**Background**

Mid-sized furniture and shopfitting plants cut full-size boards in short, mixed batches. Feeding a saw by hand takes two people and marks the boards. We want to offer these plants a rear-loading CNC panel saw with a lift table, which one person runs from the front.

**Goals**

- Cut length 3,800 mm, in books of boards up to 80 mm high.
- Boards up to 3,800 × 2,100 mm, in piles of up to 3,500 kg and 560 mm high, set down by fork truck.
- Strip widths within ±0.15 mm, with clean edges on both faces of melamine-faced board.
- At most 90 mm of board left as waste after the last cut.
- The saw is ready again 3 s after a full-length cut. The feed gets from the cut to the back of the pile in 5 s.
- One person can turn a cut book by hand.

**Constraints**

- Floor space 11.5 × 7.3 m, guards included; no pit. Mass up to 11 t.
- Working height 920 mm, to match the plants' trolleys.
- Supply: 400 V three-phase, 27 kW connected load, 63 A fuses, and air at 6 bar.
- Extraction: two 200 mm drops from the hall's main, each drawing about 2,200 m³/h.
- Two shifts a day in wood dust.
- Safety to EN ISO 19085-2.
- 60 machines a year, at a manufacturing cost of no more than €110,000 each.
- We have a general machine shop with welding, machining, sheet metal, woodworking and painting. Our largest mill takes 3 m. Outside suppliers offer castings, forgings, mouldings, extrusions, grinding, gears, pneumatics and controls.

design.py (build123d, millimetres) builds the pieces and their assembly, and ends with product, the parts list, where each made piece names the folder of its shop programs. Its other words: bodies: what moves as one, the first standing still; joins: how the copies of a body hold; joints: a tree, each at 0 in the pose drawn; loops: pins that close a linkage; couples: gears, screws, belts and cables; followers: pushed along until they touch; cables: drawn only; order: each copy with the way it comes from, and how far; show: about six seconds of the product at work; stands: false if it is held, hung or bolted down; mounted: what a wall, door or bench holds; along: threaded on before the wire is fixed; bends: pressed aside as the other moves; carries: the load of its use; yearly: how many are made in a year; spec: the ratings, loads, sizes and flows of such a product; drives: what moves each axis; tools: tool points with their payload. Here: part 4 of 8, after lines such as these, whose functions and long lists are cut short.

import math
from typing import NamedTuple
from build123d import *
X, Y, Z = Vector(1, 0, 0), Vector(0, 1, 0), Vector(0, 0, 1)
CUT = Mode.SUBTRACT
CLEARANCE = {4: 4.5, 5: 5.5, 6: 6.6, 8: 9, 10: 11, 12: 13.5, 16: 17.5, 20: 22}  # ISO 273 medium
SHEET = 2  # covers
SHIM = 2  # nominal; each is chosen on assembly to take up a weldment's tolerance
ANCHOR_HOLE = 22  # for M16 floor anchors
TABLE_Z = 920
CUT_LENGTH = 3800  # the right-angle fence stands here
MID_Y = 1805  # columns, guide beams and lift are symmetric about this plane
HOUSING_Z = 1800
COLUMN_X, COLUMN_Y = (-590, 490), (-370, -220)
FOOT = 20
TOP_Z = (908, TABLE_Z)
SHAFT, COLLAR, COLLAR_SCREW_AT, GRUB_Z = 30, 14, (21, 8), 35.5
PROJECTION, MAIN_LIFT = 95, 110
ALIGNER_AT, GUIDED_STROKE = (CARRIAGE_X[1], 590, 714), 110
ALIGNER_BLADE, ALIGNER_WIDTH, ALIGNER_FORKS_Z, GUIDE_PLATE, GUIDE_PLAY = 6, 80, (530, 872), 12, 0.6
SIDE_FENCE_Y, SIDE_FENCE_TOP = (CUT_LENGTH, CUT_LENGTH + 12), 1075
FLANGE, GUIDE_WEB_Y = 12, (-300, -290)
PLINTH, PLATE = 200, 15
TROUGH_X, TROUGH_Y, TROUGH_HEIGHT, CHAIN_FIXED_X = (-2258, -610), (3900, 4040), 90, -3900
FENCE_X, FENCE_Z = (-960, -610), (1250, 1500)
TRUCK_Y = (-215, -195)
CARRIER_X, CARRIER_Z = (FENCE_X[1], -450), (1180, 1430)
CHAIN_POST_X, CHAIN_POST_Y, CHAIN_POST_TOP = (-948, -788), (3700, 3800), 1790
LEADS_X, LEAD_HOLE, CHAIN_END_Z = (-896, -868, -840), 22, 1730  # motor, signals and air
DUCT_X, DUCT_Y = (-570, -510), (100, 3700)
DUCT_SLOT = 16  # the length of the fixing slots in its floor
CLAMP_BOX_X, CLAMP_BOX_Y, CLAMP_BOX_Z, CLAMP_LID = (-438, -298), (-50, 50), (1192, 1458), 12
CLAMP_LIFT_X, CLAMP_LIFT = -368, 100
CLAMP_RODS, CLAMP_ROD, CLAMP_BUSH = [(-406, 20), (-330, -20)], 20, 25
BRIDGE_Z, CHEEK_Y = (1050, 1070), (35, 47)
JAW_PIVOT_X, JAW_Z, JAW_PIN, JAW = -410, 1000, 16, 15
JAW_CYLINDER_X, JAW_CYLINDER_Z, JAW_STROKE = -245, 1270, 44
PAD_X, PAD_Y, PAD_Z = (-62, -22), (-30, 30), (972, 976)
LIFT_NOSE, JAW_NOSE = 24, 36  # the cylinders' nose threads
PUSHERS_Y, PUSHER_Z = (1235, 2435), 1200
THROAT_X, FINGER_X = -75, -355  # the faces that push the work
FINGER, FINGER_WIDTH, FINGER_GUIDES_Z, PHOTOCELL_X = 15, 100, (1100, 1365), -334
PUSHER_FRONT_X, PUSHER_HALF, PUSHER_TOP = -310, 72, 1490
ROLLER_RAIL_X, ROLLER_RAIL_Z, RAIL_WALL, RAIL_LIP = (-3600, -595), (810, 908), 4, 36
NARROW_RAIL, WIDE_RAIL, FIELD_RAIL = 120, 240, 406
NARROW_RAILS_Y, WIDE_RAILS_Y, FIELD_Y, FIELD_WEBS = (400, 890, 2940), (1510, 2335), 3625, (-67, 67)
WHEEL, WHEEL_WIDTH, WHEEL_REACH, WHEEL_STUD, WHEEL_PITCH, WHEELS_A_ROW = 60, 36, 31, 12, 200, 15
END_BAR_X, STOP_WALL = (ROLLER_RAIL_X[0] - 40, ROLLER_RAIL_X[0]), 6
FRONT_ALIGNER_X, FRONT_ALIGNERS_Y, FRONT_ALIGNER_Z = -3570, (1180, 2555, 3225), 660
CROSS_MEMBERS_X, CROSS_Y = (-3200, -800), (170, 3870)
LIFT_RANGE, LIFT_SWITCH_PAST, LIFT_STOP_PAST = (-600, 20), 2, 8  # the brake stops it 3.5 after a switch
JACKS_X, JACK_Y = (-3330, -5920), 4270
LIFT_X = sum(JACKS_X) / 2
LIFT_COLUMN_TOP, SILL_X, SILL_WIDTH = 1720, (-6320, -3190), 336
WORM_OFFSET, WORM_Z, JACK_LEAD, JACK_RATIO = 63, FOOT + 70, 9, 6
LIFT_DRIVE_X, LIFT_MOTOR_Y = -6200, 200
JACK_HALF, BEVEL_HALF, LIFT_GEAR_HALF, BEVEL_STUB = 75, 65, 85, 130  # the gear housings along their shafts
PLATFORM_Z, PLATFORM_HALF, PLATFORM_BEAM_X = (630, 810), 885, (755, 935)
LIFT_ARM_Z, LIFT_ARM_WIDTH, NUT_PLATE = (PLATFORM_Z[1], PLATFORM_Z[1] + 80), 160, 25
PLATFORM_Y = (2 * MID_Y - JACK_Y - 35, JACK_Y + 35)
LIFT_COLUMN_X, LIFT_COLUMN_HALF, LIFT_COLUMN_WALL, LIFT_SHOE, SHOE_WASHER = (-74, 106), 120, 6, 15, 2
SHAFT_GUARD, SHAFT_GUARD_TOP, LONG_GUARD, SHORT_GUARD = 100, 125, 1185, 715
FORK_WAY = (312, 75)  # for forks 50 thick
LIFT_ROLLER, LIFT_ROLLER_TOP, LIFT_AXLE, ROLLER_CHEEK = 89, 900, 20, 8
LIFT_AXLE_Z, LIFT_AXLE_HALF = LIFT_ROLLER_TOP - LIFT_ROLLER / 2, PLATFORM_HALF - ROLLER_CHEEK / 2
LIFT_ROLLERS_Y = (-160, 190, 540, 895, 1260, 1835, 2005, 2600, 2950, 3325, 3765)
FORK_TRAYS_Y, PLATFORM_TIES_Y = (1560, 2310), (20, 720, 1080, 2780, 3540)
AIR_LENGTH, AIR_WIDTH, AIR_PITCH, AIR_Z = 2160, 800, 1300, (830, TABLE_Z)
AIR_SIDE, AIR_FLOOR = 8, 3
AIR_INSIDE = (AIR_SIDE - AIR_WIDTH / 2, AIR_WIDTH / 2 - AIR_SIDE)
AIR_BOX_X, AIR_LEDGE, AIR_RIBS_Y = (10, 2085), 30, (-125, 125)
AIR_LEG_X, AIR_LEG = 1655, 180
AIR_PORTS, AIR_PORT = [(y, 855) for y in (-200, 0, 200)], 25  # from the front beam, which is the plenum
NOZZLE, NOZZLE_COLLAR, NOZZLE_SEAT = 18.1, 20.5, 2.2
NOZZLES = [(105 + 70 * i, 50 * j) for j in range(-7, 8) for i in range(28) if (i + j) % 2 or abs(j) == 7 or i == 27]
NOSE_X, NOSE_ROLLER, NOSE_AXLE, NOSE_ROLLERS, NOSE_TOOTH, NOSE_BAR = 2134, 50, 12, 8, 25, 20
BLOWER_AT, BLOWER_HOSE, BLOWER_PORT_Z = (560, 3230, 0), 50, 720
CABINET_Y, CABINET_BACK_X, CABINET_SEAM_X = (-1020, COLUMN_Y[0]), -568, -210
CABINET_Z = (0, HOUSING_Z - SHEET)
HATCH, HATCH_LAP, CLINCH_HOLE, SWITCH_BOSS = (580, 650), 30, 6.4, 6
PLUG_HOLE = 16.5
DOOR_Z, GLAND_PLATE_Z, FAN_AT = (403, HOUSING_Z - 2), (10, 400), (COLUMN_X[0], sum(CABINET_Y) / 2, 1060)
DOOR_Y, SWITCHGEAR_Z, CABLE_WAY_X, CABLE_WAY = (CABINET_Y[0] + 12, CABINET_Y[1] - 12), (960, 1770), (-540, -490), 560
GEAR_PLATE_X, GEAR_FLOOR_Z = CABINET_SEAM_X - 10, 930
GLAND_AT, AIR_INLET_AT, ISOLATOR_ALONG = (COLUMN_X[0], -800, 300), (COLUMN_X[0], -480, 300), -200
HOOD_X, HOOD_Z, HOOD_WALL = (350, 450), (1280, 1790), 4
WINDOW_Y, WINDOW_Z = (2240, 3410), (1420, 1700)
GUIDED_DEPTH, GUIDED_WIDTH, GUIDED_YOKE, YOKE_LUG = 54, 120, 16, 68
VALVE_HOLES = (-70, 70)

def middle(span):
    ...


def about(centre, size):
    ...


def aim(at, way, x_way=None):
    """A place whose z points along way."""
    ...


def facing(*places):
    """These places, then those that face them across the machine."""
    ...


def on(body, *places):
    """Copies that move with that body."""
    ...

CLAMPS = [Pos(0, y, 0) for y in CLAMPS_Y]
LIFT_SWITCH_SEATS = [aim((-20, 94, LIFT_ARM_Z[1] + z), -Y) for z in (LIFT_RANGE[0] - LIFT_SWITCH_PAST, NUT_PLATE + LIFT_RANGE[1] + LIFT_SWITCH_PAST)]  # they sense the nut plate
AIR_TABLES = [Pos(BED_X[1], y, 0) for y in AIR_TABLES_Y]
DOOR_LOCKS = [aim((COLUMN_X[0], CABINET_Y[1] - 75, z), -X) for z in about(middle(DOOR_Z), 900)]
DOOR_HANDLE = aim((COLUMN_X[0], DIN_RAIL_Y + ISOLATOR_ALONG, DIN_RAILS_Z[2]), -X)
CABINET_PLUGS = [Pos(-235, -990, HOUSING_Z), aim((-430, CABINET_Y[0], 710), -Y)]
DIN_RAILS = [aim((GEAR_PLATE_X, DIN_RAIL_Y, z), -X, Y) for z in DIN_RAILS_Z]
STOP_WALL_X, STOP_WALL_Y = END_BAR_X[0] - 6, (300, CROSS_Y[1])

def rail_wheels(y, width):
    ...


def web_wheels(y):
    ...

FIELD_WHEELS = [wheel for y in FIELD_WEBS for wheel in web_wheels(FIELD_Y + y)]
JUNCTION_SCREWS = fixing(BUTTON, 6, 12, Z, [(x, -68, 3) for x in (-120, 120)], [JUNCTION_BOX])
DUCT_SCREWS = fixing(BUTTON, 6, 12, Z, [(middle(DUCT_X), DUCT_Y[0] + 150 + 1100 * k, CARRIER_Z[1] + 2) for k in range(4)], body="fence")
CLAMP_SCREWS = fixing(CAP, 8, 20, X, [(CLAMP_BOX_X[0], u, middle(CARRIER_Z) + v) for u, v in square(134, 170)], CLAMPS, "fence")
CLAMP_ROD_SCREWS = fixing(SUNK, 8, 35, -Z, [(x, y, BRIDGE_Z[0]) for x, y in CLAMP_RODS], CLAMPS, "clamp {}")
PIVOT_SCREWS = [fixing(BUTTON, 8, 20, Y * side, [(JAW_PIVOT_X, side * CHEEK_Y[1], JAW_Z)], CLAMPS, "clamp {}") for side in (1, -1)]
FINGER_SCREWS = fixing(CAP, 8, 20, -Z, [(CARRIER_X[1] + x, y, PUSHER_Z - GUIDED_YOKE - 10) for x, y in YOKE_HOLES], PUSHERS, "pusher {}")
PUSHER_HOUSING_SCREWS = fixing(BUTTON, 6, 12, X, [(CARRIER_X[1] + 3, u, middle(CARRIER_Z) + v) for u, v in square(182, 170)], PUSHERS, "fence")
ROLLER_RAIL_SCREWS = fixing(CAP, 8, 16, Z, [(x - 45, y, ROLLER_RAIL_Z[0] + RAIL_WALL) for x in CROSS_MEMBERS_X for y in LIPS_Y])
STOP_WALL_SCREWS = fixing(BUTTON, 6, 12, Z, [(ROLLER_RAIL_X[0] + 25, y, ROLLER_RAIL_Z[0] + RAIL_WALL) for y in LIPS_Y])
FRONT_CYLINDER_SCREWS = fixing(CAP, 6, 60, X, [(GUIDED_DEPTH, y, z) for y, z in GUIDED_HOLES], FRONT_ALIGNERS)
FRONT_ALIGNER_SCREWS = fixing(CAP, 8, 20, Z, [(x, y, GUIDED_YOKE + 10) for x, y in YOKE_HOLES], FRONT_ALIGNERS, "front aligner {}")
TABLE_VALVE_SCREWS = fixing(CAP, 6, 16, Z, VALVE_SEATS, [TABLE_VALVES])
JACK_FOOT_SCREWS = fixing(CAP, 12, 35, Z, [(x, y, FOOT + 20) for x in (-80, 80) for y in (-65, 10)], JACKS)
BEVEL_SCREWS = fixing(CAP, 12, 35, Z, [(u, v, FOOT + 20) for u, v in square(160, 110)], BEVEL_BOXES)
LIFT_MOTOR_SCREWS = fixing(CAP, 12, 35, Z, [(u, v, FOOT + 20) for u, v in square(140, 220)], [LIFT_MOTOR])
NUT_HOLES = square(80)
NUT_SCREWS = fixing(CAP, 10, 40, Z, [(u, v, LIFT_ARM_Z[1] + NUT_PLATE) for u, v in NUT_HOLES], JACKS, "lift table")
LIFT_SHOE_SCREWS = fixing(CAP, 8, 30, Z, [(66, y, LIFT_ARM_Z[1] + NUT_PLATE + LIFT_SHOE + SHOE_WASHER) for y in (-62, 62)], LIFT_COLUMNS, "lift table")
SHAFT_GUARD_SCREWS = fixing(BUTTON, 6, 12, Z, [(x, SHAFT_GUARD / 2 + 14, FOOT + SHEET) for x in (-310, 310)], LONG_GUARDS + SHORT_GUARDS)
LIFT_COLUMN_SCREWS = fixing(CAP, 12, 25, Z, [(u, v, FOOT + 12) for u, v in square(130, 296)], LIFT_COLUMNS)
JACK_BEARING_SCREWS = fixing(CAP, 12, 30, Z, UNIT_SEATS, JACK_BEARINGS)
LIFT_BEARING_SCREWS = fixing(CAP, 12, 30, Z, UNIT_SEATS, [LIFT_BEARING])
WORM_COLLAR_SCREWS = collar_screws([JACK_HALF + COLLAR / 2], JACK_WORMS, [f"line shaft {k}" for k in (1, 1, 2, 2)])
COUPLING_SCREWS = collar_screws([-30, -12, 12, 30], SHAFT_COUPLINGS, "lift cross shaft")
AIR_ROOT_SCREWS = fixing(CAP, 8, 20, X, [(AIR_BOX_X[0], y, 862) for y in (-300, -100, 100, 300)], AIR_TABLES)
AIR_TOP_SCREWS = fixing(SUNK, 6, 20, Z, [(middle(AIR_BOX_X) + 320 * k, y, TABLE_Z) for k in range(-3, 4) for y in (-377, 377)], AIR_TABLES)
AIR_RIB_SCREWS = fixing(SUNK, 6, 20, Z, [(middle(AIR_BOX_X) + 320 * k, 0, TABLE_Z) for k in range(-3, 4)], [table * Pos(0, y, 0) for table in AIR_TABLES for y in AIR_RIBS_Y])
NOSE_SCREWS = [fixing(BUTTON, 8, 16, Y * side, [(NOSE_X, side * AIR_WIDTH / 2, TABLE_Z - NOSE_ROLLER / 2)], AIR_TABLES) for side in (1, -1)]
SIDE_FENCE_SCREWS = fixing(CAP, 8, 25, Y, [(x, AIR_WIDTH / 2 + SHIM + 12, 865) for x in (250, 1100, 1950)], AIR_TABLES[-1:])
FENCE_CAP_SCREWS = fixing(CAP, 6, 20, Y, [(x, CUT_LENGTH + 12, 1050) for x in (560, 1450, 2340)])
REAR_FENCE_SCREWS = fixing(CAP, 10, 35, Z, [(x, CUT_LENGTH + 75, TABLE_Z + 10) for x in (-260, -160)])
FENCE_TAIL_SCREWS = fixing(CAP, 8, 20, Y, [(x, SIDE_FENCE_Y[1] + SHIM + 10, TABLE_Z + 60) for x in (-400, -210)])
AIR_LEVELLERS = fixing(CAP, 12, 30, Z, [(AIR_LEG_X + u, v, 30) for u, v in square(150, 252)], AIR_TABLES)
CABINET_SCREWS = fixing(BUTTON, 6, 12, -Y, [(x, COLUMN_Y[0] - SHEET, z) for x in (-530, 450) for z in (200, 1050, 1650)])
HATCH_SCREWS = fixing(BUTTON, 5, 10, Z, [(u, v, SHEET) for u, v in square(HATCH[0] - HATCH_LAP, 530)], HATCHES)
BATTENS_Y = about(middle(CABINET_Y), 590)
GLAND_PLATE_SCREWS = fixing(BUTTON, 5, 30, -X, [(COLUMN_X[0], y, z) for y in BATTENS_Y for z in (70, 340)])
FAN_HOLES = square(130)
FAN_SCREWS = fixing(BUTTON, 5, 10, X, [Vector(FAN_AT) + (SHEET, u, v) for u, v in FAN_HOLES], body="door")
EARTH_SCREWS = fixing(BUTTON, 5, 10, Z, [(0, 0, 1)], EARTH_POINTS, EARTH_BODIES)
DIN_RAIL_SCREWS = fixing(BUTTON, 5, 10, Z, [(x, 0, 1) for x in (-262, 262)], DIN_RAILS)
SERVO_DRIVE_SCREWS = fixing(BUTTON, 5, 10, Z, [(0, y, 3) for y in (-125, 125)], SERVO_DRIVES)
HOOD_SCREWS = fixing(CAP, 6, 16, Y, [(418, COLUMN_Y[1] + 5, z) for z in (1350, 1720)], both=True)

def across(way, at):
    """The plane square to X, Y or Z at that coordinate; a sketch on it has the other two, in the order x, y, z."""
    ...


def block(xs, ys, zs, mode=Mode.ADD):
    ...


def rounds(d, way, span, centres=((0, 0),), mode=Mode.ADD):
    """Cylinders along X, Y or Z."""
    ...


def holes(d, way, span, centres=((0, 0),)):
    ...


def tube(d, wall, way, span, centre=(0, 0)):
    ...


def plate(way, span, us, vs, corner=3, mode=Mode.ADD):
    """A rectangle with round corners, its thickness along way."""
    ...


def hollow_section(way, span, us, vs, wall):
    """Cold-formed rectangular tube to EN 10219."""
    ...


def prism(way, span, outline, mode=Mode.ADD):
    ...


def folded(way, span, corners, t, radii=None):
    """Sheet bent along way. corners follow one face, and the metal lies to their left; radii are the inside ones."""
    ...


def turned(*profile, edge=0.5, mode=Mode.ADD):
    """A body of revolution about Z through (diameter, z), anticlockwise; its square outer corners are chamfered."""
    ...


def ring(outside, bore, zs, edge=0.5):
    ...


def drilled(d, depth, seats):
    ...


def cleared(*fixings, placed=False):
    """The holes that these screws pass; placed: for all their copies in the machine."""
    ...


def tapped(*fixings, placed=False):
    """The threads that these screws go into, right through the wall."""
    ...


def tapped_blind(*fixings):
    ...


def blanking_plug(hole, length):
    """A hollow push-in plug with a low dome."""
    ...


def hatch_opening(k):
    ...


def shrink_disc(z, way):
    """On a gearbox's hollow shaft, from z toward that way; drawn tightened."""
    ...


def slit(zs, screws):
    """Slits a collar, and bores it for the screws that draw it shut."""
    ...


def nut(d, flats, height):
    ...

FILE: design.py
def make_tape_head():
    """The holder's sprung slide, 4 each way, keeps the head's shoe on the tape."""
    with BuildPart() as p:
        shoe = TRUCK_Y[0] - GUIDE_WEB_Y[1] - 1.6
        plate(Z, (0, 45), (-15, 15), (-20, 20))
        rounds(8, Z, (45, 53), [(0, -11), (0, 11)])
        prism(Y, (-20, 20), [(-15, 53), (15, 53), (15, shoe - 3), (10, shoe), (-10, shoe), (-15, shoe - 3)])
        holes(6, Z, (0, 14), [(0, -12), (0, 12)])
    return p.part


def make_chain_post():
    with BuildPart() as p:
        hollow_section(Z, (FENCE_Z[1], CHAIN_POST_TOP - 3), CHAIN_POST_X, CHAIN_POST_Y, 4)
        holes(LEAD_HOLE, Y, about(CHAIN_POST_Y[1], 20), [(x, CHAIN_END_Z) for x in LEADS_X])
    return p.part


def make_chain_arm():
    with BuildPart() as p:
        left, right = CHAIN_POST_X[0] - 6, CHAIN_POST_X[1] + 6
        folded(Y, (CHAIN_POST_Y[0], TROUGH_Y[1]), [(right, CHAIN_POST_TOP - 44), (right, CHAIN_POST_TOP), (left, CHAIN_POST_TOP), (left, CHAIN_POST_TOP - 44)], 3)
    return p.part


def make_slotted_duct():
    with BuildPart() as p:
        hollow_section(Y, DUCT_Y, DUCT_X, (CARRIER_Z[1], CARRIER_Z[1] + 60), 2)
        with Locations((middle(DUCT_X), middle(DUCT_Y), CARRIER_Z[1] + 60)), GridLocations(1, 50, 1, 71):
            Box(36, 26, 10, mode=CUT)
        with BuildSketch(*DUCT_SCREWS.seats):
            SlotOverall(DUCT_SLOT, CLEARANCE[DUCT_SCREWS.d], rotation=90)
        extrude(amount=-DUCT_SCREWS.length, mode=CUT)
    return p.part


# Clamps and pushers

def make_clamp_back_plate():
    with BuildPart() as p:
        plate(X, (CARRIER_X[1], CLAMP_BOX_X[0]), (-79, 79), about(middle(CARRIER_Z), 210), 6)
        cleared(CLAMP_SCREWS)
    return p.part


def make_clamp_guide_box():
    with BuildPart() as p:
        hollow_section(Z, CLAMP_BOX_Z, CLAMP_BOX_X, CLAMP_BOX_Y, 5)
    return p.part


def make_clamp_guide_plate():
    with BuildPart() as p:
        plate(Z, (0, CLAMP_LID), CLAMP_BOX_X, CLAMP_BOX_Y, 10)
        holes(CLAMP_BUSH, Z, (0, CLAMP_LID), CLAMP_RODS)
        holes(LIFT_NOSE, Z, (0, CLAMP_LID), [(CLAMP_LIFT_X, 0)])
    return p.part


def make_clamp_bush():
    with BuildPart() as p:
        ring(CLAMP_BUSH + 0.04, CLAMP_ROD + 0.1, (0, CLAMP_LID))
    return p.part


def make_clamp_guide_rod():
    with BuildPart() as p:
        rounds(CLAMP_ROD, Z, (BRIDGE_Z[1], CLAMP_BOX_Z[1] + CLAMP_LID + 5), CLAMP_RODS[:1])
        tapped_blind(CLAMP_ROD_SCREWS)
    return p.part


def make_clamp_bridge():
    with BuildPart() as p:
        block((-430, -306), (-CHEEK_Y[0], CHEEK_Y[0]), BRIDGE_Z)
        holes(12, Z, BRIDGE_Z, [(CLAMP_LIFT_X, 0)])
        cleared(CLAMP_ROD_SCREWS)
    return p.part


def make_clamp_cheek():
    """Its finger runs in a groove of the table, and its horn carries the cylinder."""
    with BuildPart() as p:
        finger = [(-130, 930), (-110, 912), (-15, 912), (-15, 917), (-24, TABLE_Z), (THROAT_X, TABLE_Z)]
        horn = [(-170, BRIDGE_Z[0]), (JAW_CYLINDER_X + 36, JAW_CYLINDER_Z - PLATE), (JAW_CYLINDER_X - 36, JAW_CYLINDER_Z - PLATE), (-290, BRIDGE_Z[1] + 8)]
        prism(Y, CHEEK_Y, [(-434, 930), *finger, (THROAT_X, 1030), (-100, BRIDGE_Z[0]), *horn, (-434, BRIDGE_Z[1] + 8)])
        holes(10, Y, CHEEK_Y, [(THROAT_X, TABLE_Z + 5)])  # rounds the finger's root, clear of the work
        holes(40, Y, CHEEK_Y, [(JAW_CYLINDER_X, JAW_Z)])  # the clevis pin goes in here
        cleared(PIVOT_SCREWS[0])
    return p.part


def make_jaw_cylinder_seat():
    with BuildPart() as p:
        plate(Z, (-PLATE, 0), (-44, 44), (-50, 50), 8)
        holes(JAW_NOSE, Z, (-PLATE, 0))
    return p.part


def make_jaw_lever():
    with BuildPart() as p:
        low, high, shoe = JAW_Z - 25, JAW_Z + 25, PAD_Z[1] + 8
        prism(Y, about(0, JAW), [(-434, low), (-200, low), (-80, shoe), (PAD_X[1], shoe), (PAD_X[1], JAW_Z), (-200, high), (-434, high)])
        holes(CLAMP_BUSH, Y, about(0, JAW), [(JAW_PIVOT_X, JAW_Z)])
        with BuildSketch(Plane.XZ):
            with Locations((JAW_CYLINDER_X + 1, JAW_Z)):
                SlotOverall(JAW_PIN + 6, JAW_PIN + 0.3)
        extrude(amount=JAW, both=True, mode=CUT)
    return p.part


def make_jaw_shoe():
    with BuildPart() as p:
        plate(Z, (PAD_Z[1], PAD_Z[1] + 8), PAD_X, PAD_Y)
    return p.part


def make_jaw_pad():
    with BuildPart() as p:
        plate(Z, PAD_Z, PAD_X, PAD_Y)
    return p.part


def make_jaw_hub():
    with BuildPart() as p:
        ring(CLAMP_BUSH + 0.05, JAW_PIN + 0.1, about(0, 2 * CHEEK_Y[0] - 0.6))
    return p.part


def make_jaw_pivot():
    with BuildPart() as p:
        rounds(JAW_PIN, Y, (-CHEEK_Y[0], CHEEK_Y[0]), [(JAW_PIVOT_X, JAW_Z)])
        tapped_blind(*PIVOT_SCREWS)
    return p.part


def round_cylinder(outside, bore, length, room, nose, nose_length, rod):
    """Stands on z = 0 on its threaded nose, with the rod pointing down; room: the piston and its stroke."""
    turned((0, -nose_length), (nose, -nose_length), (nose, 0), (outside, 0), (outside, 16), (outside - 2, 18), (outside - 2, length - 18), (outside, length - 16), (outside, length), (16, length), (16, length + 14), (0, length + 14))
    holes(bore, Z, about(length / 2, room))
    holes(rod + 0.1, Z, (-nose_length, length / 2))


def long_rod(bore, piston_zs, rod, shoulder, thread, thread_length):
    tip = shoulder - thread_length
    turned((0, tip), (thread, tip), (thread, shoulder), (rod, shoulder), (rod, piston_zs[0]), (bore - 0.1, piston_zs[0]), (bore - 0.1, piston_zs[1]), (0, piston_zs[1]))


LIFT_CYLINDER_Z, LIFT_CYLINDER_LENGTH, JAW_CYLINDER_LENGTH, CLEVIS = CLAMP_BOX_Z[1] + CLAMP_LID, 140, 200, 64
CLAMP_LIFTS = [clamp * Pos(CLAMP_LIFT_X, 0, LIFT_CYLINDER_Z) for clamp in CLAMPS]
JAW_CYLINDERS = [clamp * Pos(JAW_CYLINDER_X, 0, JAW_CYLINDER_Z) for clamp in CLAMPS]


def make_clamp_lift_cylinder():
    with BuildPart() as p:
        round_cylinder(58, 50, LIFT_CYLINDER_LENGTH, CLAMP_LIFT + 16, LIFT_NOSE, CLAMP_LID, 16)
    return p.part


def make_clamp_lift_rod():
    with BuildPart() as p:
        long_rod(50, (12.5, 27.5), 16, BRIDGE_Z[1] - LIFT_CYLINDER_Z, 12, 18)
    return p.part


def make_jaw_cylinder():
    """The end of its stroke stops an empty jaw 1 above the table."""
    with BuildPart() as p:
        round_cylinder(70, 63, JAW_CYLINDER_LENGTH, JAW_STROKE + 30, JAW_NOSE, PLATE, 20)
    return p.part


def make_jaw_piston():
    with BuildPart() as p:
        long_rod(63, about(JAW_CYLINDER_LENGTH / 2, 30), 20, JAW_Z + CLEVIS - JAW_CYLINDER_Z, 16, 24)
    return p.part


def make_clevis():
    with BuildPart() as p:
        block((-16, 16), (-16, 16), (-19, 42))
        rounds(26, Z, (42, CLEVIS))
        block((-16, 16), (-8, 8), (-19, 32), CUT)
        holes(16, Z, (32, CLEVIS))
        holes(JAW_PIN, Y, (-16, 16))
    return p.part


def make_clevis_pin():
    with BuildPart() as p:
        turned((0, -21), (JAW_PIN, -21), (JAW_PIN, -17.55), (12, -17.55), (12, -16.2), (JAW_PIN, -16.2), (JAW_PIN, 16), (22, 16), (22, 19), (0, 19), edge=0)
        chamfer(p.edges().sort_by(Axis.Z)[0], 1)
    return p.part


def make_clevis_clip():
    with BuildPart() as p:
        tube(23, 5.5, Z, (0, 1.3))
        block((0, 12), about(0, 10.3), (0, 1.3), CUT)
    return p.part


def make_pusher_housing():
    with BuildPart() as p:
        foot, front, half = CARRIER_X[1] + 3, PUSHER_FRONT_X, PUSHER_HALF
        folded(Z, (FINGER_GUIDES_Z[0], PUSHER_TOP), [(foot, -104), (foot, -half), (front, -half), (front, half), (foot, half), (foot, 104)], 3)
        plate(X, about(front, 10), (-16, 16), (1140, 1260), 8, CUT)
        cleared(PUSHER_HOUSING_SCREWS)
    return p.part


def make_pusher_mast():
    """Carries the pusher's small cable chain."""
    with BuildPart() as p:
        plate(Y, (61, 69), (-425, -385), (1400, 1720))
    return p.part


def make_pusher_finger():
    with BuildPart() as p:
        block((FINGER_X - FINGER, FINGER_X), about(0, FINGER_WIDTH), (TABLE_Z + 2 + GUIDED_STROKE, PUSHER_TOP))
    return p.part


def make_finger_lug():
    with BuildPart() as p:
        top = PUSHER_Z - GUIDED_YOKE
        block((CARRIER_X[1] + 4, FINGER_X - FINGER), about(0, YOKE_LUG), (top - 10, top))
        cleared(FINGER_SCREWS)
    return p.part


def make_finger_guide():
    """The two guides take the book's thrust."""
    with BuildPart() as p:
        zs, x = (0, GUIDE_PLATE), FINGER_X - FINGER / 2
        plate(Z, zs, (CARRIER_X[1] + GUIDED_DEPTH + 2, PUSHER_FRONT_X - 3), about(0, 2 * PUSHER_HALF - 6), 4)
        block(about(x, FINGER + GUIDE_PLAY), about(0, FINGER_WIDTH + 3), zs, CUT)
        block((CARRIER_X[1], x), about(0, YOKE_LUG + 6), zs, CUT)
        holes(18, Z, zs, [(PHOTOCELL_X, 0)])
    return p.part


# Rear table

def roller_rail(y, width, more_wheels=()):
    """A hat section about y; the wheels stand inside it and rise through its top."""
    (low, high), wheels = ROLLER_RAIL_Z, rail_wheels(y, width)
    half = [(width / 2 + RAIL_LIP, low + RAIL_WALL), (width / 2, low + RAIL_WALL), (width / 2, high)]
    folded(X, ROLLER_RAIL_X, [(y + u, z) for u, z in half] + [(y - u, z) for u, z in reversed(half)], RAIL_WALL)
    with BuildSketch(Plane.XY.offset(high)) as slots:
        with Locations(*(tuple((wheel * Pos(0, 0, WHEEL_REACH + WHEEL_STUD / 2)).position)[:2] for wheel in [*wheels, *more_wheels])):
            RectangleRounded(WHEEL, WHEEL_WIDTH + WHEEL_STUD + 3, 3)
    extrude(slots.sketch, -RAIL_WALL, mode=CUT)
    drilled(8.5, RAIL_WALL, wheels)
    cleared(ROLLER_RAIL_SCREWS, STOP_WALL_SCREWS)


def make_narrow_roller_rail():
    with BuildPart() as p:
        roller_rail(NARROW_RAILS_Y[0], NARROW_RAIL)
    return p.part


def make_wide_roller_rail():
    with BuildPart() as p:
        roller_rail(WIDE_RAILS_Y[0], WIDE_RAIL)
    return p.part


def make_roller_field():
    """Close-set wheels for narrow strips, along the right-angle fence."""
    with BuildPart() as p:
        roller_rail(FIELD_Y, FIELD_RAIL, FIELD_WHEELS)
    return p.part


def make_roller_field_web():
    with BuildPart() as p:
        block(ROLLER_RAIL_X, about(0, RAIL_WALL), (ROLLER_RAIL_Z[0], ROLLER_RAIL_Z[1] - RAIL_WALL))
        drilled(8.5, RAIL_WALL, web_wheels(0))
    return p.part


def make_rail_wheel():
    with BuildPart() as p:
        near, far = about(WHEEL_REACH, WHEEL_WIDTH)
        turned((0, -WHEEL_STUD), (8, -WHEEL_STUD), (8, 0), (18, 0), (18, near), (WHEEL, near), (WHEEL, far), (0, far), edge=0)
    return p.part


def make_wheel_nut():
    with BuildPart() as p:
        nut(8, 13, 6.8)
    return p.part


def make_cross_member():
    """Angle 150 x 75 x 9."""
    with BuildPart() as p:
        x, z = CROSS_MEMBERS_X[0], ROLLER_RAIL_Z[0]
        prism(Y, CROSS_Y, [(x, z), (x - 75, z), (x - 75, z - 9), (x - 9, z - 9), (x - 9, z - 150), (x, z - 150)])
        tapped(ROLLER_RAIL_SCREWS)
    return p.part


def make_table_leg():
    with BuildPart() as p:
        hollow_section(Z, (PLINTH + PLATE, ROLLER_RAIL_Z[0] - 9), (-100, 100), (-50, 50), 5)
    return p.part


def make_stop_wall():
    """Holds the pack back while the top sheets are pushed off."""
    with BuildPart() as p:
        folded(Y, STOP_WALL_Y, [(ROLLER_RAIL_X[0] + 55, ROLLER_RAIL_Z[0]), (STOP_WALL_X, ROLLER_RAIL_Z[0]), (STOP_WALL_X, 300)], STOP_WALL)
        for y in FRONT_ALIGNERS_Y:
            plate(Z, about(ROLLER_RAIL_Z[0], 20), (END_BAR_X[1] + 5, 0), about(y, 90), 5, CUT)
        tapped(STOP_WALL_SCREWS, FRONT_CYLINDER_SCREWS, TABLE_VALVE_SCREWS, placed=True)
    return p.part


def make_rail_end_bar():
    with BuildPart() as p:
        hollow_section(Y, STOP_WALL_Y, END_BAR_X, (ROLLER_RAIL_Z[0], ROLLER_RAIL_Z[0] + 100), 4)
    return p.part


def make_front_aligner():
    """Rises between the rails, and the pushers square the book against it."""
    with BuildPart() as p:
        folded(Y, (-35, 35), [(4, GUIDED_YOKE), (FRONT_ALIGNER_X + 10 - STOP_WALL_X - STOP_WALL, GUIDED_YOKE), (FRONT_ALIGNER_X + 10 - STOP_WALL_X - STOP_WALL, TABLE_Z - 5 - FRONT_ALIGNER_Z)], 10, [13])
        cleared(FRONT_ALIGNER_SCREWS)
    return p.part


def make_photocell():
    """Looks down just ahead of the finger and measures the top of the pack, by which the lift meters a book."""
    with BuildPart() as p:
        turned((0, -90), (12, -90), (12, -80), (18, -80), (18, 0), (0, 0))
    return p.part


# Lift table

def make_lift_sill():
    with BuildPart() as p:
        plate(Z, (0, FOOT), SILL_X, about(JACK_Y, SILL_WIDTH), 10)
        holes(ANCHOR_HOLE, Z, (0, FOOT), [(LIFT_X + x, JACK_Y - 110) for x in (-1080, 0, 1080)])
        tapped(JACK_FOOT_SCREWS, BEVEL_SCREWS, LIFT_COLUMN_SCREWS, placed=True)
        drilled(6, FOOT + SHEET, facing(*SHAFT_GUARD_SCREWS.places))
    return p.part


def make_lift_drive_plate():
    with BuildPart() as p:
        plate(Z, (0, FOOT), about(LIFT_DRIVE_X, 200), (LIFT_MOTOR_Y - 220, JACK_Y - SILL_WIDTH / 2 - 60), 10)
        holes(ANCHOR_HOLE, Z, (0, FOOT), [(LIFT_DRIVE_X, y) for y in (LIFT_MOTOR_Y - 175, MID_Y + 120, JACK_Y - 400)])
        tapped(LIFT_MOTOR_SCREWS, SHAFT_GUARD_SCREWS, placed=True)
    return p.part


def make_lift_bearing_lug():
    with BuildPart() as p:
        plate(Z, (-PLATE, 0), (-85, 85), (FOOT - WORM_Z, 45))
        holes(SHAFT + 15, Z, (-PLATE, 0))
        tapped(LIFT_BEARING_SCREWS)
    return p.part


def make_lift_column():
    with BuildPart() as p:
        (mouth, back), half = LIFT_COLUMN_X, LIFT_COLUMN_HALF
        folded(Z, (FOOT + 12, LIFT_COLUMN_TOP - PLATE), [(mouth, -half), (back, -half), (back, half), (mouth, half)], LIFT_COLUMN_WALL, [8, 8])
        holes(SHAFT + 10, X, about(back, 20), [(y, WORM_Z) for y in (-WORM_OFFSET, WORM_OFFSET)])
        drilled(18, 60, LIFT_SWITCH_SEATS)
    return p.part


def make_lift_shoe():
    """Runs in the column with 1 of play, and takes the side loads off the screw."""
    with BuildPart() as p:
        low, inset = LIFT_ARM_Z[1] + NUT_PLATE, LIFT_COLUMN_WALL + 1
        plate(Z, (low, low + LIFT_SHOE), (50, LIFT_COLUMN_X[1] - inset), about(0, 2 * (LIFT_COLUMN_HALF - inset)), 10)
        cleared(LIFT_SHOE_SCREWS)
    return p.part


def make_shoe_washer():
    with BuildPart() as p:
        ring(24, 8.4, (0, SHOE_WASHER), edge=0)
    return p.part


def shaft_guard(length):
    """Over the lift's shafts and couplings."""
    half = SHAFT_GUARD / 2
    folded(X, about(0, length), [(half + 24, FOOT + SHEET), (half, FOOT + SHEET), (half, SHAFT_GUARD_TOP), (-half, SHAFT_GUARD_TOP), (-half, FOOT + 8)], SHEET)
    cleared(SHAFT_GUARD_SCREWS)


def make_long_shaft_guard():
    with BuildPart() as p:
        shaft_guard(LONG_GUARD)
    return p.part


def make_short_shaft_guard():
    with BuildPart() as p:
        shaft_guard(SHORT_GUARD)
    return p.part


def make_lift_column_foot():
    with BuildPart() as p:
        plate(Z, (FOOT, FOOT + 12), (-104, 136), about(0, SILL_WIDTH), 6)
        plate(Z, (FOOT, FOOT + 12), (-150, 96), (-110, 110), 6, CUT)
        cleared(LIFT_COLUMN_SCREWS)
    return p.part


def make_lift_column_cap():
    with BuildPart() as p:
        plate(Z, (-PLATE, 0), (-120, 120), (-106, 74), 14)
        plate(Z, (-PLATE, 0), (-20, 20), (-20, 150), 15, CUT)
        tapped(JACK_BEARING_SCREWS)
    return p.part


def make_screw_jack():
    with BuildPart() as p:
        plate(Z, (FOOT, FOOT + 20), (-94, 94), (-80, 105), 8)
        rounds(126, Z, (FOOT + 20, 160))
        rounds(70, X, (-JACK_HALF, JACK_HALF), [(WORM_OFFSET, WORM_Z)])
        turned((0, 49.9), (60.1, 49.9), (60.1, WORM_Z - 15.1), (83, WORM_Z - 15.1), (83, WORM_Z + 15.1), (60.1, WORM_Z + 15.1), (60.1, 160), (0, 160), edge=0, mode=CUT)
        holes(42.1, X, (-JACK_HALF, JACK_HALF), [(WORM_OFFSET, WORM_Z)])
        cleared(JACK_FOOT_SCREWS)
    return p.part


def make_jack_screw():
    with BuildPart() as p:
        top = LIFT_COLUMN_TOP - 30
        turned((0, 50), (60, 50), (60, WORM_Z - 15), (82, WORM_Z - 15), (82, WORM_Z + 15), (60, WORM_Z + 15), (60, top), (SHAFT, top), (SHAFT, top + 75), (0, top + 75))
        for end, nut_end, side in zip(LIFT_RANGE, JACK_NUT_Z, (-1, 1)):
            rounds(80, Z, about(end + nut_end + (LIFT_STOP_PAST + 10) * side, 20))  # stop collars
    return p.part


def make_jack_worm():
    with BuildPart() as p:
        hollow_shaft(JACK_HALF)
        slit((JACK_HALF - 25, JACK_HALF + COLLAR), WORM_COLLAR_SCREWS)  # holds 65 N m, against 26 at the motor's peak
    return p.part


NUT_BALL, NUT_BALL_Z = 112, LIFT_ARM_Z[1] - 50


def make_jack_nut():
    """Its ball lets the platform sag without cocking it on the screw; a key in the seat keeps it from turning and isn't drawn."""
    with BuildPart() as p:
        rounds(80, Z, JACK_NUT_Z)
        with Locations((0, 0, NUT_BALL_Z)):
            Sphere(NUT_BALL / 2)
        split(bisect_by=Plane.XY.offset(JACK_NUT_Z[0]))
        holes(60.1, Z, JACK_NUT_Z)
    return p.part


def make_jack_nut_seat():
    with BuildPart() as p:
        z = LIFT_ARM_Z[1]
        ring(140, 86, (z - 75, z))
        with Locations((0, 0, NUT_BALL_Z)):
            Sphere(NUT_BALL / 2 + 0.03, mode=CUT)
        holes(10, Z, (z - 20, z), NUT_HOLES)
    return p.part


def hollow_shaft(half):
    """With a collar outside each wall of its housing."""
    turned((SHAFT, -half - COLLAR), (56, -half - COLLAR), (56, -half - 0.1), (42, -half - 0.1), (42, half + 0.1), (56, half + 0.1), (56, half + COLLAR), (SHAFT, half + COLLAR))


JACK_NUT_Z = (LIFT_ARM_Z[1] - 60, LIFT_ARM_Z[1] + 80)
LINE_SHAFT_X = (LIFT_DRIVE_X - 90, JACKS_X[0] + JACK_HALF + COLLAR)


def bevel_housing():
    plate(Z, (FOOT, FOOT + 20), (-100, 100), (-72, 72), 8)
    plate(Z, (FOOT + 20, WORM_Z + BEVEL_HALF), (-BEVEL_HALF, BEVEL_HALF), (-72, 72), 10)
    holes(42.1, X, (-BEVEL_HALF, BEVEL_HALF), [(0, WORM_Z)])
    holes(SHAFT + 0.1, Y, (-72, 0), [(0, WORM_Z)])
    block((-46, 46), (-45.1, 42), about(WORM_Z, 84), CUT)
    cleared(BEVEL_SCREWS)


def bevel_wheel(side):
    """Drawn as its pitch cone, without teeth."""
    turned((SHAFT, side * 30), (59.8, side * 30), (79.8, side * 40), (79.8, side * 45), (SHAFT, side * 45), edge=0)


def bevel_output(side):
    """The side of the input on which its wheel sits gives the way that it turns."""
    hollow_shaft(BEVEL_HALF)
    bevel_wheel(side)
    shrink_disc(BEVEL_HALF + 1, 1)


def bevel_input():
    rounds(SHAFT, Z, (30, BEVEL_STUB))
    bevel_wheel(1)


def make_bevel_box():
    with BuildPart() as p:
        bevel_housing()
    return p.part


def make_bevel_output():
    with BuildPart() as p:
        bevel_output(-1)
    return p.part


def make_bevel_input():
    with BuildPart() as p:
        bevel_input()
    return p.part


def make_reversing_box():
    """The near box faces the far one and is driven the other way round; it is of the opposite hand, so that all four screws turn alike."""
    with BuildPart() as p:
        bevel_housing()
    return p.part


def make_reversing_output():
    with BuildPart() as p:
        bevel_output(1)
    return p.part


def make_reversing_input():
    with BuildPart() as p:
        bevel_input()
    return p.part


def make_shaft_coupling():
    with BuildPart() as p:
        ring(60, SHAFT, (-40, 40), 1)
        slit((-40, 40), COUPLING_SCREWS)
    return p.part


def make_lift_gearmotor():
    with BuildPart() as p:
        plate(Z, (FOOT, FOOT + 20), (-90, 90), (-130, 130), 8)
        plate(Y, (-LIFT_GEAR_HALF, LIFT_GEAR_HALF), (-90, 90), (FOOT + 10, 270), 10)
        with BuildSketch(across(X, -90)):
            with Locations((0, 160)):
                Circle(95)
                with PolarLocations(100, 24):
                    Rectangle(18, 4)
        extrude(amount=-300)
        rounds(220, X, (-540, -390), [(0, 160)])
        block((-290, -170), (-55, 55), (160, 320))
        holes(42.1, Y, (-LIFT_GEAR_HALF, LIFT_GEAR_HALF), [(0, WORM_Z)])
        cleared(LIFT_MOTOR_SCREWS)
    return p.part


def make_lift_gearmotor_output():
    with BuildPart() as p:
        hollow_shaft(LIFT_GEAR_HALF)
        shrink_disc(LIFT_GEAR_HALF + 1, 1)
    return p.part


def make_lift_cross_shaft():
    with BuildPart() as p:
        rounds(SHAFT, Z, about(0, 2 * (JACK_Y + WORM_OFFSET - MID_Y - BEVEL_STUB - 3)))
    return p.part


def make_lift_line_shaft():
    with BuildPart() as p:
        rounds(SHAFT, X, LINE_SHAFT_X)
    return p.part


def make_lift_arm():
    with BuildPart() as p:
        hollow_section(X, (LIFT_X + PLATFORM_BEAM_X[0] - JACKS_X[0], -100), about(0, LIFT_ARM_WIDTH), LIFT_ARM_Z, 8)
    return p.part


def make_lift_end_rail():
    """Ties the two far arms."""
    with BuildPart() as p:
        hollow_section(X, about(LIFT_X, 2 * PLATFORM_BEAM_X[0]), about(JACK_Y, 80), LIFT_ARM_Z, 4)
    return p.part


def make_nut_plate():
    with BuildPart() as p:
        plate(Z, (LIFT_ARM_Z[1], LIFT_ARM_Z[1] + NUT_PLATE), (-320, 80), (-90, 90), 10)
        holes(92, Z, (LIFT_ARM_Z[1], LIFT_ARM_Z[1] + NUT_PLATE))
        cleared(NUT_SCREWS)
        tapped(LIFT_SHOE_SCREWS)
    return p.part


def make_platform_beam():
    with BuildPart() as p:
        hollow_section(Y, PLATFORM_Y, about(0, PLATFORM_BEAM_X[1] - PLATFORM_BEAM_X[0]), PLATFORM_Z, 10)
    return p.part


def make_platform_tie():
    with BuildPart() as p:
        hollow_section(X, about(0, 2 * PLATFORM_BEAM_X[0]), (-100, 100), (PLATFORM_Z[1] - 120, PLATFORM_Z[1] - 20), 4)
    return p.part


def make_roller_cheek():
    with BuildPart() as p:
        plate(X, about(0, ROLLER_CHEEK), (LIFT_ROLLERS_Y[0] - 140, LIFT_ROLLERS_Y[-1] + 140), (PLATFORM_Z[1], LIFT_ROLLER_TOP - 15))
        holes(CLEARANCE[12], X, about(0, ROLLER_CHEEK), [(y, LIFT_AXLE_Z) for y in LIFT_ROLLERS_Y])
        for y in FORK_TRAYS_Y:
            plate(X, about(0, ROLLER_CHEEK), about(y, FORK_WAY[0]), about(LIFT_ROLLER_TOP, 2 * FORK_WAY[1]), 20, CUT)
    return p.part


def make_fork_tray():
    with BuildPart() as p:
        folded(X, (14 - PLATFORM_HALF, PLATFORM_HALF - 14), [(-160, 70), (-160, 0), (160, 0), (160, 70)], 4)
    return p.part


def make_lift_roller():
    with BuildPart() as p:
        half = [(LIFT_ROLLER, LIFT_AXLE_HALF - 6), (LIFT_AXLE, LIFT_AXLE_HALF - 6), (LIFT_AXLE, LIFT_AXLE_HALF), (12, LIFT_AXLE_HALF), (12, LIFT_AXLE_HALF - 20), (0, LIFT_AXLE_HALF - 20)]
        turned(*((d, -z) for d, z in reversed(half)), *half)
    return p.part


# Air tables and right-angle fence

def make_air_table_side():
    with BuildPart() as p:
        air_table_side()
    return p.part


def make_air_table_fence_side():
    with BuildPart() as p:
        air_table_side()
        tapped(SIDE_FENCE_SCREWS)
    return p.part


def air_table_side():
    plate(Y, (AIR_INSIDE[1], AIR_WIDTH / 2), (0, AIR_LENGTH), AIR_Z)
    holes(NOSE_AXLE + 0.5, Y, (AIR_INSIDE[1], AIR_WIDTH / 2), [(NOSE_X, TABLE_Z - NOSE_ROLLER / 2)])


NOSES = [table * aim((NOSE_X, 0, TABLE_Z - NOSE_ROLLER / 2), Y) for table in AIR_TABLES]


def make_air_table_root():
    with BuildPart() as p:
        block((0, AIR_BOX_X[0]), AIR_INSIDE, (AIR_Z[0], TOP_Z[0]))
        holes(AIR_PORT, X, (0, AIR_BOX_X[0]), AIR_PORTS)
        cleared(AIR_ROOT_SCREWS)
    return p.part


def make_air_table_nose():
    with BuildPart() as p:
        block((AIR_BOX_X[1], AIR_BOX_X[1] + NOSE_BAR), AIR_INSIDE, AIR_Z)
    return p.part


def make_air_table_floor():
    with BuildPart() as p:
        block(AIR_BOX_X, AIR_INSIDE, (AIR_Z[0], AIR_Z[0] + AIR_FLOOR))
    return p.part


def make_air_table_ledge():
    with BuildPart() as p:
        block(AIR_BOX_X, (AIR_INSIDE[1] - AIR_LEDGE, AIR_INSIDE[1]), (TOP_Z[0] - 10, TOP_Z[0]))
        tapped(AIR_TOP_SCREWS)
    return p.part


def make_air_table_end_ledge():
    """With the root and the side ledges it makes a closed rim, on which the top is bedded in sealant."""
    with BuildPart() as p:
        block((AIR_BOX_X[1] - AIR_LEDGE, AIR_BOX_X[1]), about(0, 2 * (AIR_INSIDE[1] - AIR_LEDGE)), (TOP_Z[0] - 10, TOP_Z[0]))
    return p.part


def make_air_table_rib():
    """Carries the top, and holds it down against the air, which passes round its ends."""
    with BuildPart() as p:
        block(about(middle(AIR_BOX_X), 1950), about(0, 15), (AIR_Z[0] + AIR_FLOOR, TOP_Z[0]))
        tapped_blind(AIR_RIB_SCREWS)
    return p.part


def make_air_table_saddle():
    with BuildPart() as p:
        plate(Z, (AIR_Z[0] - 8, AIR_Z[0]), about(AIR_LEG_X, 260), (-360, 360), 10)
    return p.part


def make_air_table_leg():
    with BuildPart() as p:
        hollow_section(Z, (12, AIR_Z[0] - 8), about(AIR_LEG_X, AIR_LEG), about(0, AIR_LEG), 5)
    return p.part


def make_air_table_foot():
    with BuildPart() as p:
        plate(Z, (0, 12), about(AIR_LEG_X, 220), (-160, 160), 10)
        holes(ANCHOR_HOLE, Z, (0, 12), [(AIR_LEG_X, y) for y in (-126, 126)])
        tapped(AIR_LEVELLERS)
    return p.part

def make_air_table_top():
    with BuildPart() as p:
        block((0.5, AIR_BOX_X[1] - 0.5), (AIR_INSIDE[0] + 0.5, AIR_INSIDE[1] - 0.5), TOP_Z)
        holes(NOZZLE - 0.1, Z, TOP_Z, NOZZLES)
        holes(NOZZLE_COLLAR, Z, (TABLE_Z - NOZZLE_SEAT, TABLE_Z), NOZZLES)
        cleared(AIR_TOP_SCREWS, AIR_RIB_SCREWS._replace(seats=[Pos(0, y, 0) * seat for y in AIR_RIBS_Y for seat in AIR_RIB_SCREWS.seats]))
    return p.part


def make_air_nozzle():
    """Drawn with its ball pressed in."""
    with BuildPart() as p:
        turned((0, -12), (NOZZLE, -12), (NOZZLE, -NOZZLE_SEAT), (NOZZLE_COLLAR - 0.2, -NOZZLE_SEAT), (NOZZLE_COLLAR - 0.2, 0), (0, 0), edge=0)
    return p.part


def make_nose_axle():
    with BuildPart() as p:
        rounds(NOSE_AXLE, Y, about(0, AIR_WIDTH), [(NOSE_X, TABLE_Z - NOSE_ROLLER / 2)])
        tapped_blind(*NOSE_SCREWS)
    return p.part


def make_nose_roller():
    with BuildPart() as p:
        ring(NOSE_ROLLER, NOSE_AXLE + 0.2, about(0, 75.4), 1)
    return p.part


def make_nose_tooth():
    with BuildPart() as p:
        block((AIR_BOX_X[1] + NOSE_BAR - NOSE_X, 21), about(0, 45), about(0, NOSE_TOOTH))
        holes(NOSE_AXLE + 0.5, Z, about(0, NOSE_TOOTH))
    return p.part


def make_right_angle_fence():
    """One face before and behind the cut; it bridges the raised blade."""
    with BuildPart() as p:
        prism(Y, SIDE_FENCE_Y, [(-440, TABLE_Z + 1), (310, TABLE_Z + 1), (310, 835), (2400, 835), (2400, SIDE_FENCE_TOP), (-440, SIDE_FENCE_TOP)])
        plate(Y, SIDE_FENCE_Y, (-7, 7), (TOP_Z[0], TABLE_Z + PROJECTION + 10), 5, CUT)
        cleared(SIDE_FENCE_SCREWS, FENCE_CAP_SCREWS, placed=True)
        tapped(FENCE_TAIL_SCREWS)
    return p.part


def make_fence_shim():
    """One at each screw sets the right-angle fence straight, and square to the cut."""
    with BuildPart() as p:
        plate(Z, (0, SHIM), about(0, 50), about(0, 40))
        plate(Z, (0, SHIM), about(0, CLEARANCE[8]), (-5, 40), 4, CUT)
    return p.part


def make_fence_cap():
    """Angle 50 x 50 x 8, above the highest book."""
    with BuildPart() as p:
        y = CUT_LENGTH
        prism(X, (500, 2400), [(y - 8, 1033), (y, 1033), (y, SIDE_FENCE_TOP), (y + 42, SIDE_FENCE_TOP), (y + 42, 1083), (y - 8, 1083)])
        tapped(FENCE_CAP_SCREWS)
    return p.part


def make_rear_side_fence():
    """Angle 100 x 100 x 10, which holds the right-angle fence behind the cut."""
    with BuildPart() as p:
        y, z = SIDE_FENCE_Y[1] + SHIM, TABLE_Z
        prism(X, (-440, -125), [(y, z), (y + 100, z), (y + 100, z + 10), (y + 10, z + 10), (y + 10, z + 100), (y, z + 100)])
        cleared(REAR_FENCE_SCREWS, FENCE_TAIL_SCREWS)
    return p.part


def make_blower():
    with BuildPart() as p:
        plate(Z, (0, 12), (-70, 260), (-140, 140), 10)
        holes(14, Z, (0, 12), [(x, y) for x in (100, 230) for y in (-118, 118)])
        block((-40, 230), (-80, 80), (12, 130))
        rounds(330, X, (-55, 55), [(0, 190)])
        rounds(175, X, (55, 330), [(0, 190)])
        block((130, 230), (-50, 50), (190, 320))
        rounds(BLOWER_HOSE, Z, (300, 390))
    return p.part


# Cabinet and switchgear

def make_cabinet_front():
    with BuildPart() as p:
        near, far = CABINET_Y
        folded(Z, CABINET_Z, [(CABINET_SEAM_X + 1, near), (COLUMN_X[1], near), (COLUMN_X[1], far), (COLUMN_X[1] - 65, far)], SHEET)
        hatch_opening(0)
        cleared(CABINET_SCREWS)
    return p.part


def make_cabinet_rear():
    with BuildPart() as p:
        near, far = CABINET_Y
        folded(Z, CABINET_Z, [(CABINET_BACK_X + 60, far), (CABINET_BACK_X, far), (CABINET_BACK_X, near), (CABINET_SEAM_X - 1, near)], SHEET)
        for zs in ((140, GEAR_FLOOR_Z - 30), SWITCHGEAR_Z):
            plate(X, about(CABINET_BACK_X, 10), about(middle(CABINET_Y), 550), zs, 10, CUT)
        cleared(CABINET_SCREWS)
        drilled(PLUG_HOLE, SHEET, CABINET_PLUGS)
        drilled(CLINCH_HOLE, GLAND_PLATE_SCREWS.length, GLAND_PLATE_SCREWS.seats)
    return p.part


def make_clinch_nut():
    with BuildPart() as p:
        turned((5, -0.9), (CLINCH_HOLE, -0.9), (CLINCH_HOLE, 0), (8.7, 0), (8.7, 2), (5, 2), edge=0)
    return p.part


def make_cabinet_roof():
    with BuildPart() as p:
        plate(Z, (CABINET_Z[1], HOUSING_Z), (CABINET_BACK_X, COLUMN_X[1]), CABINET_Y, 4)
        plate(Z, (CABINET_Z[1], HOUSING_Z), (417, 447), (-755, -650), 4, CUT)
        drilled(PLUG_HOLE, SHEET, CABINET_PLUGS)
    return p.part


def make_cabinet_plug():
    with BuildPart() as p:
        blanking_plug(PLUG_HOLE, 6)
    return p.part


def make_gear_plate():
    """Floor and mounting wall of the switchgear's compartment, whose seams are sealed and which the fan keeps under pressure."""
    with BuildPart() as p:
        back = GEAR_PLATE_X + 5
        folded(Y, (CABINET_Y[0] + SHEET, CABINET_Y[1] - 6), [(CABINET_BACK_X + 2 * SHEET, GEAR_FLOOR_Z), (back, GEAR_FLOOR_Z), (back, CABINET_Z[1])], 5)
        plate(Z, about(GEAR_FLOOR_Z, 20), CABLE_WAY_X, about(middle(CABINET_Y), CABLE_WAY), 10, CUT)
        tapped(DIN_RAIL_SCREWS, SERVO_DRIVE_SCREWS, EARTH_SCREWS, placed=True)
    return p.part


def make_cable_seal():
    """Its slit closes round the cables and keeps the dust out."""
    with BuildPart() as p:
        zs = (GEAR_FLOOR_Z + 5, GEAR_FLOOR_Z + 25)
        block(about(middle(CABLE_WAY_X), 80), about(middle(CABINET_Y), CABLE_WAY + 30), zs)
        block(about(middle(CABLE_WAY_X), 1), about(middle(CABINET_Y), CABLE_WAY), zs, CUT)
    return p.part


DOOR_SKIN = about(COLUMN_X[0], 10)


def door_leaf(zs):
    near, far = DOOR_Y
    folded(Z, zs, [(CABINET_BACK_X, far), (COLUMN_X[0], far), (COLUMN_X[0], near), (CABINET_BACK_X, near)], SHEET)


def batten(zs):
    block((COLUMN_X[0] + SHEET, CABINET_BACK_X), about(BATTENS_Y[0], 12), (zs[0] + 20, zs[1] - 20))


def make_cabinet_door():
    with BuildPart() as p:
        door_leaf(DOOR_Z)
        drilled(22.5, SHEET, [DOOR_HANDLE, *DOOR_LOCKS])
        holes(122, X, DOOR_SKIN, [FAN_AT[1:]])
        for z in range(1560, 1701, 20):
            plate(X, DOOR_SKIN, about(middle(CABINET_Y), 240), about(z, 6), 2, CUT)  # the fan's outlet
        cleared(FAN_SCREWS)
    return p.part


def make_door_seal():
    """Drawn squeezed from 28 to 20."""
    with BuildPart() as p:
        for rim, mode in ((7, Mode.ADD), (0, CUT)):
            plate(X, (COLUMN_X[0] + SHEET, CABINET_BACK_X), (DOOR_Y[0] + 11 - rim, DOOR_Y[1] - 11 + rim), (SWITCHGEAR_Z[0] - 10 - rim, SWITCHGEAR_Z[1] + 10 + rim), 10 + rim, mode)
    return p.part


def make_hinge_pin():
    with BuildPart() as p:
        turned((0, -40), (12, -40), (12, 0), (6, 0), (6, 30), (0, 30))
        block((-11, 28), (-3, 3), (-60, 0))
        block((-11, -7), (-2, 2), (0, 20))  # stops the open door
    return p.part


def make_hinge_socket():
    with BuildPart() as p:
        rounds(12, Z, (0, 40))
        block((2, 6), (0, 38), (0, 40))
        holes(6.2, Z, (0, 32))
    return p.part


def make_door_lock():
    with BuildPart() as p:
        turned((12.1, -23.9), (30, -23.9), (30, -SHEET), (22, -SHEET), (22, 8), (16.1, 8), (16.1, 0), (12.1, 0))
    return p.part


def make_door_lock_cam():
    with BuildPart() as p:
        wall = COLUMN_X[0] - CABINET_BACK_X - SHEET
        turned((0, wall), (12, wall), (12, 0.1), (16, 0.1), (16, 2), (0, 2))
        block((-4, 4), (-4, 4), (2, 8))  # for the key
        plate(Z, (wall - 4, wall), (-9, 40), (-9, 9), 6)
    return p.part


def make_gland_plate():
    """Stays on, with the mains and the air, when the door opens."""
    with BuildPart() as p:
        door_leaf(GLAND_PLATE_Z)
        holes(40.5, X, DOOR_SKIN, [GLAND_AT[1:]])
        holes(LEAD_HOLE, X, DOOR_SKIN, [AIR_INLET_AT[1:]])
        cleared(GLAND_PLATE_SCREWS)
    return p.part


def make_door_batten():
    with BuildPart() as p:
        batten(SWITCHGEAR_Z)
        tapped(EARTH_SCREWS, placed=True)
    return p.part


def make_gland_plate_batten():
    with BuildPart() as p:
        batten(GLAND_PLATE_Z)
        cleared(GLAND_PLATE_SCREWS)
    return p.part


def make_filter_fan():
    with BuildPart() as p:
        plate(Z, (0, 14), about(0, 150), about(0, 150), 6)
        rounds(120, Z, (-45, 0))
        for x in range(-50, 51, 10):
            block(about(x, 5), about(0, 110), (11, 14), CUT)
        holes(5, Z, (0, 11), FAN_HOLES)
    return p.part


def make_earth_lug():
    with BuildPart() as p:
        plate(Z, (0, 1), (-5, 22), (-5, 5))
        block((10, 22), (-2, 2), (1, 6))
        holes(5.3, Z, (0, 1))
    return p.part


def make_blade_hatch():
    with BuildPart() as p:
        plate(Z, (0, SHEET), about(0, HATCH[0]), about(0, HATCH[1]), 6)
        cleared(HATCH_SCREWS)
    return p.part


def make_switch_boss():
    with BuildPart() as p:
        plate(Z, (-SHEET - SWITCH_BOSS, -SHEET), about(0, 60), (-13, 27))
        holes(18, Z, (-SHEET - SWITCH_BOSS, -SHEET))
    return p.part


def make_hatch_switch():
    with BuildPart() as p:
        turned((0, -70), (12, -70), (12, -60), (18, -60), (18, -1), (0, -1))
    return p.part


def make_din_rail():
    with BuildPart() as p:
        half = [(13.5, 0), (13.5, 6.5), (17.5, 6.5), (17.5, 7.5), (12.5, 7.5), (12.5, 1)]
        prism(X, (-270, 270), half + [(-y, z) for y, z in reversed(half)])
        cleared(DIN_RAIL_SCREWS)
    return p.part


def rail_module(width, height, depth):
    """Switchgear with a clip for the top-hat rail, and a step for its terminals above and below."""
    block(about(0, width), about(0, height), (4.5, depth - 20))
    block(about(0, width), about(0, height - 36), (depth - 20, depth))
    block(about(0, width), (-17.5, 17.5), (6.5, 7.5), CUT)
    block(about(0, width), (-15, 15), (0, 6.5), CUT)


def along(rail, *xs):
    return on("frame", *(DIN_RAILS[rail] * Pos(x, 0, 0) for x in xs))


def make_isolator():
    with BuildPart() as p:
        rail_module(70, 100, 80)
        block((-4, 4), (-4, 4), (80, GEAR_PLATE_X - COLUMN_X[0] - 5))
    return p.part


def make_isolator_handle():
    """It latches on the isolator's shaft, and lets the door open only when it is off."""
    with BuildPart() as p:
        turned((0, -16), (22, -16), (22, 0), (50, 0), (50, 15), (0, 15))
        block((-6, 6), (-24, 24), (15, 35))
        block((-7, 7), (-4.3, 4.3), (-16, -3), CUT)
    return p.part


def make_circuit_breaker():
    with BuildPart() as p:
        rail_module(45, 98, 85)
    return p.part


def make_injection_brake():
    with BuildPart() as p:
        rail_module(45, 98, 110)
    return p.part


def make_contactor():
    with BuildPart() as p:
        rail_module(45, 86, 100)
    return p.part


def make_safety_relay():
    with BuildPart() as p:
        rail_module(45, 100, 115)
    return p.part


def make_power_supply():
    with BuildPart() as p:
        rail_module(80, 124, 125)
    return p.part


def make_plc():
    with BuildPart() as p:
        rail_module(200, 100, 80)
    return p.part


def make_terminal_strip():
    with BuildPart() as p:
        rail_module(290, 70, 55)
    return p.part


def make_servo_drive():
    with BuildPart() as p:
        plate(Z, (0, 3), (-45, 45), (-135, 135))
        block((-45, 45), (-112, 112), (3, 190))
        cleared(SERVO_DRIVE_SCREWS)
    return p.part


def make_air_service_unit():
    with BuildPart() as p:
        plate(Z, (0, 6), (-80, 80), (-25, 25))
        block((-58, 58), (-25, 25), (6, 60))
        rounds(44, Y, (-120, 70), [(0, 34)])
        holes(CLEARANCE[6], Z, (0, 6), [(x, 0) for x in VALVE_HOLES])
    return p.part


def make_junction_box():
    with BuildPart() as p:
        plate(Z, (0, 3), (-140, 140), (-80, 0))
        plate(Z, (0, 80), (-175, 175), (-55, 55), 8)
        cleared(JUNCTION_SCREWS)
    return p.part


def make_cable_gland():
    with BuildPart() as p:
        turned((25, -14), (40, -14), (40, 0), (52, 0), (52, 30), (38, 42), (25, 42))
    return p.part


def make_gland_nut():
    with BuildPart() as p:
        nut(40, 50, 7)
    return p.part


# Hood and console

def make_hood():
    with BuildPart() as p:
        (back, front), (low, high) = HOOD_X, HOOD_Z
        folded(Y, (COLUMN_Y[1], 2 * MID_Y - COLUMN_Y[1]), [(front - 40, low), (front, low), (front, high), (back, high), (back, high - 30)], HOOD_WALL)
        plate(X, about(front, 10), WINDOW_Y, WINDOW_Z, 6, CUT)
    return p.part


def make_hood_end():
    with BuildPart() as p:
        plate(Y, (COLUMN_Y[1], COLUMN_Y[1] + 5), (HOOD_X[1] - 55, HOOD_X[1] - HOOD_WALL), (HOOD_Z[0] + HOOD_WALL, HOOD_Z[1] - HOOD_WALL), 5)
        cleared(HOOD_SCREWS)
    return p.part


def make_hood_window():
    with BuildPart() as p:
        plate(X, (HOOD_X[1] - HOOD_WALL - SHEET, HOOD_X[1] - HOOD_WALL), (WINDOW_Y[0] - 20, WINDOW_Y[1] + 20), (WINDOW_Z[0] - 20, WINDOW_Z[1] + 20), 6)
    return p.part


def make_rating_plate():
    with BuildPart() as p:
        plate(X, (0, 1), (-105, 105), (-45, 45))
    return p.part
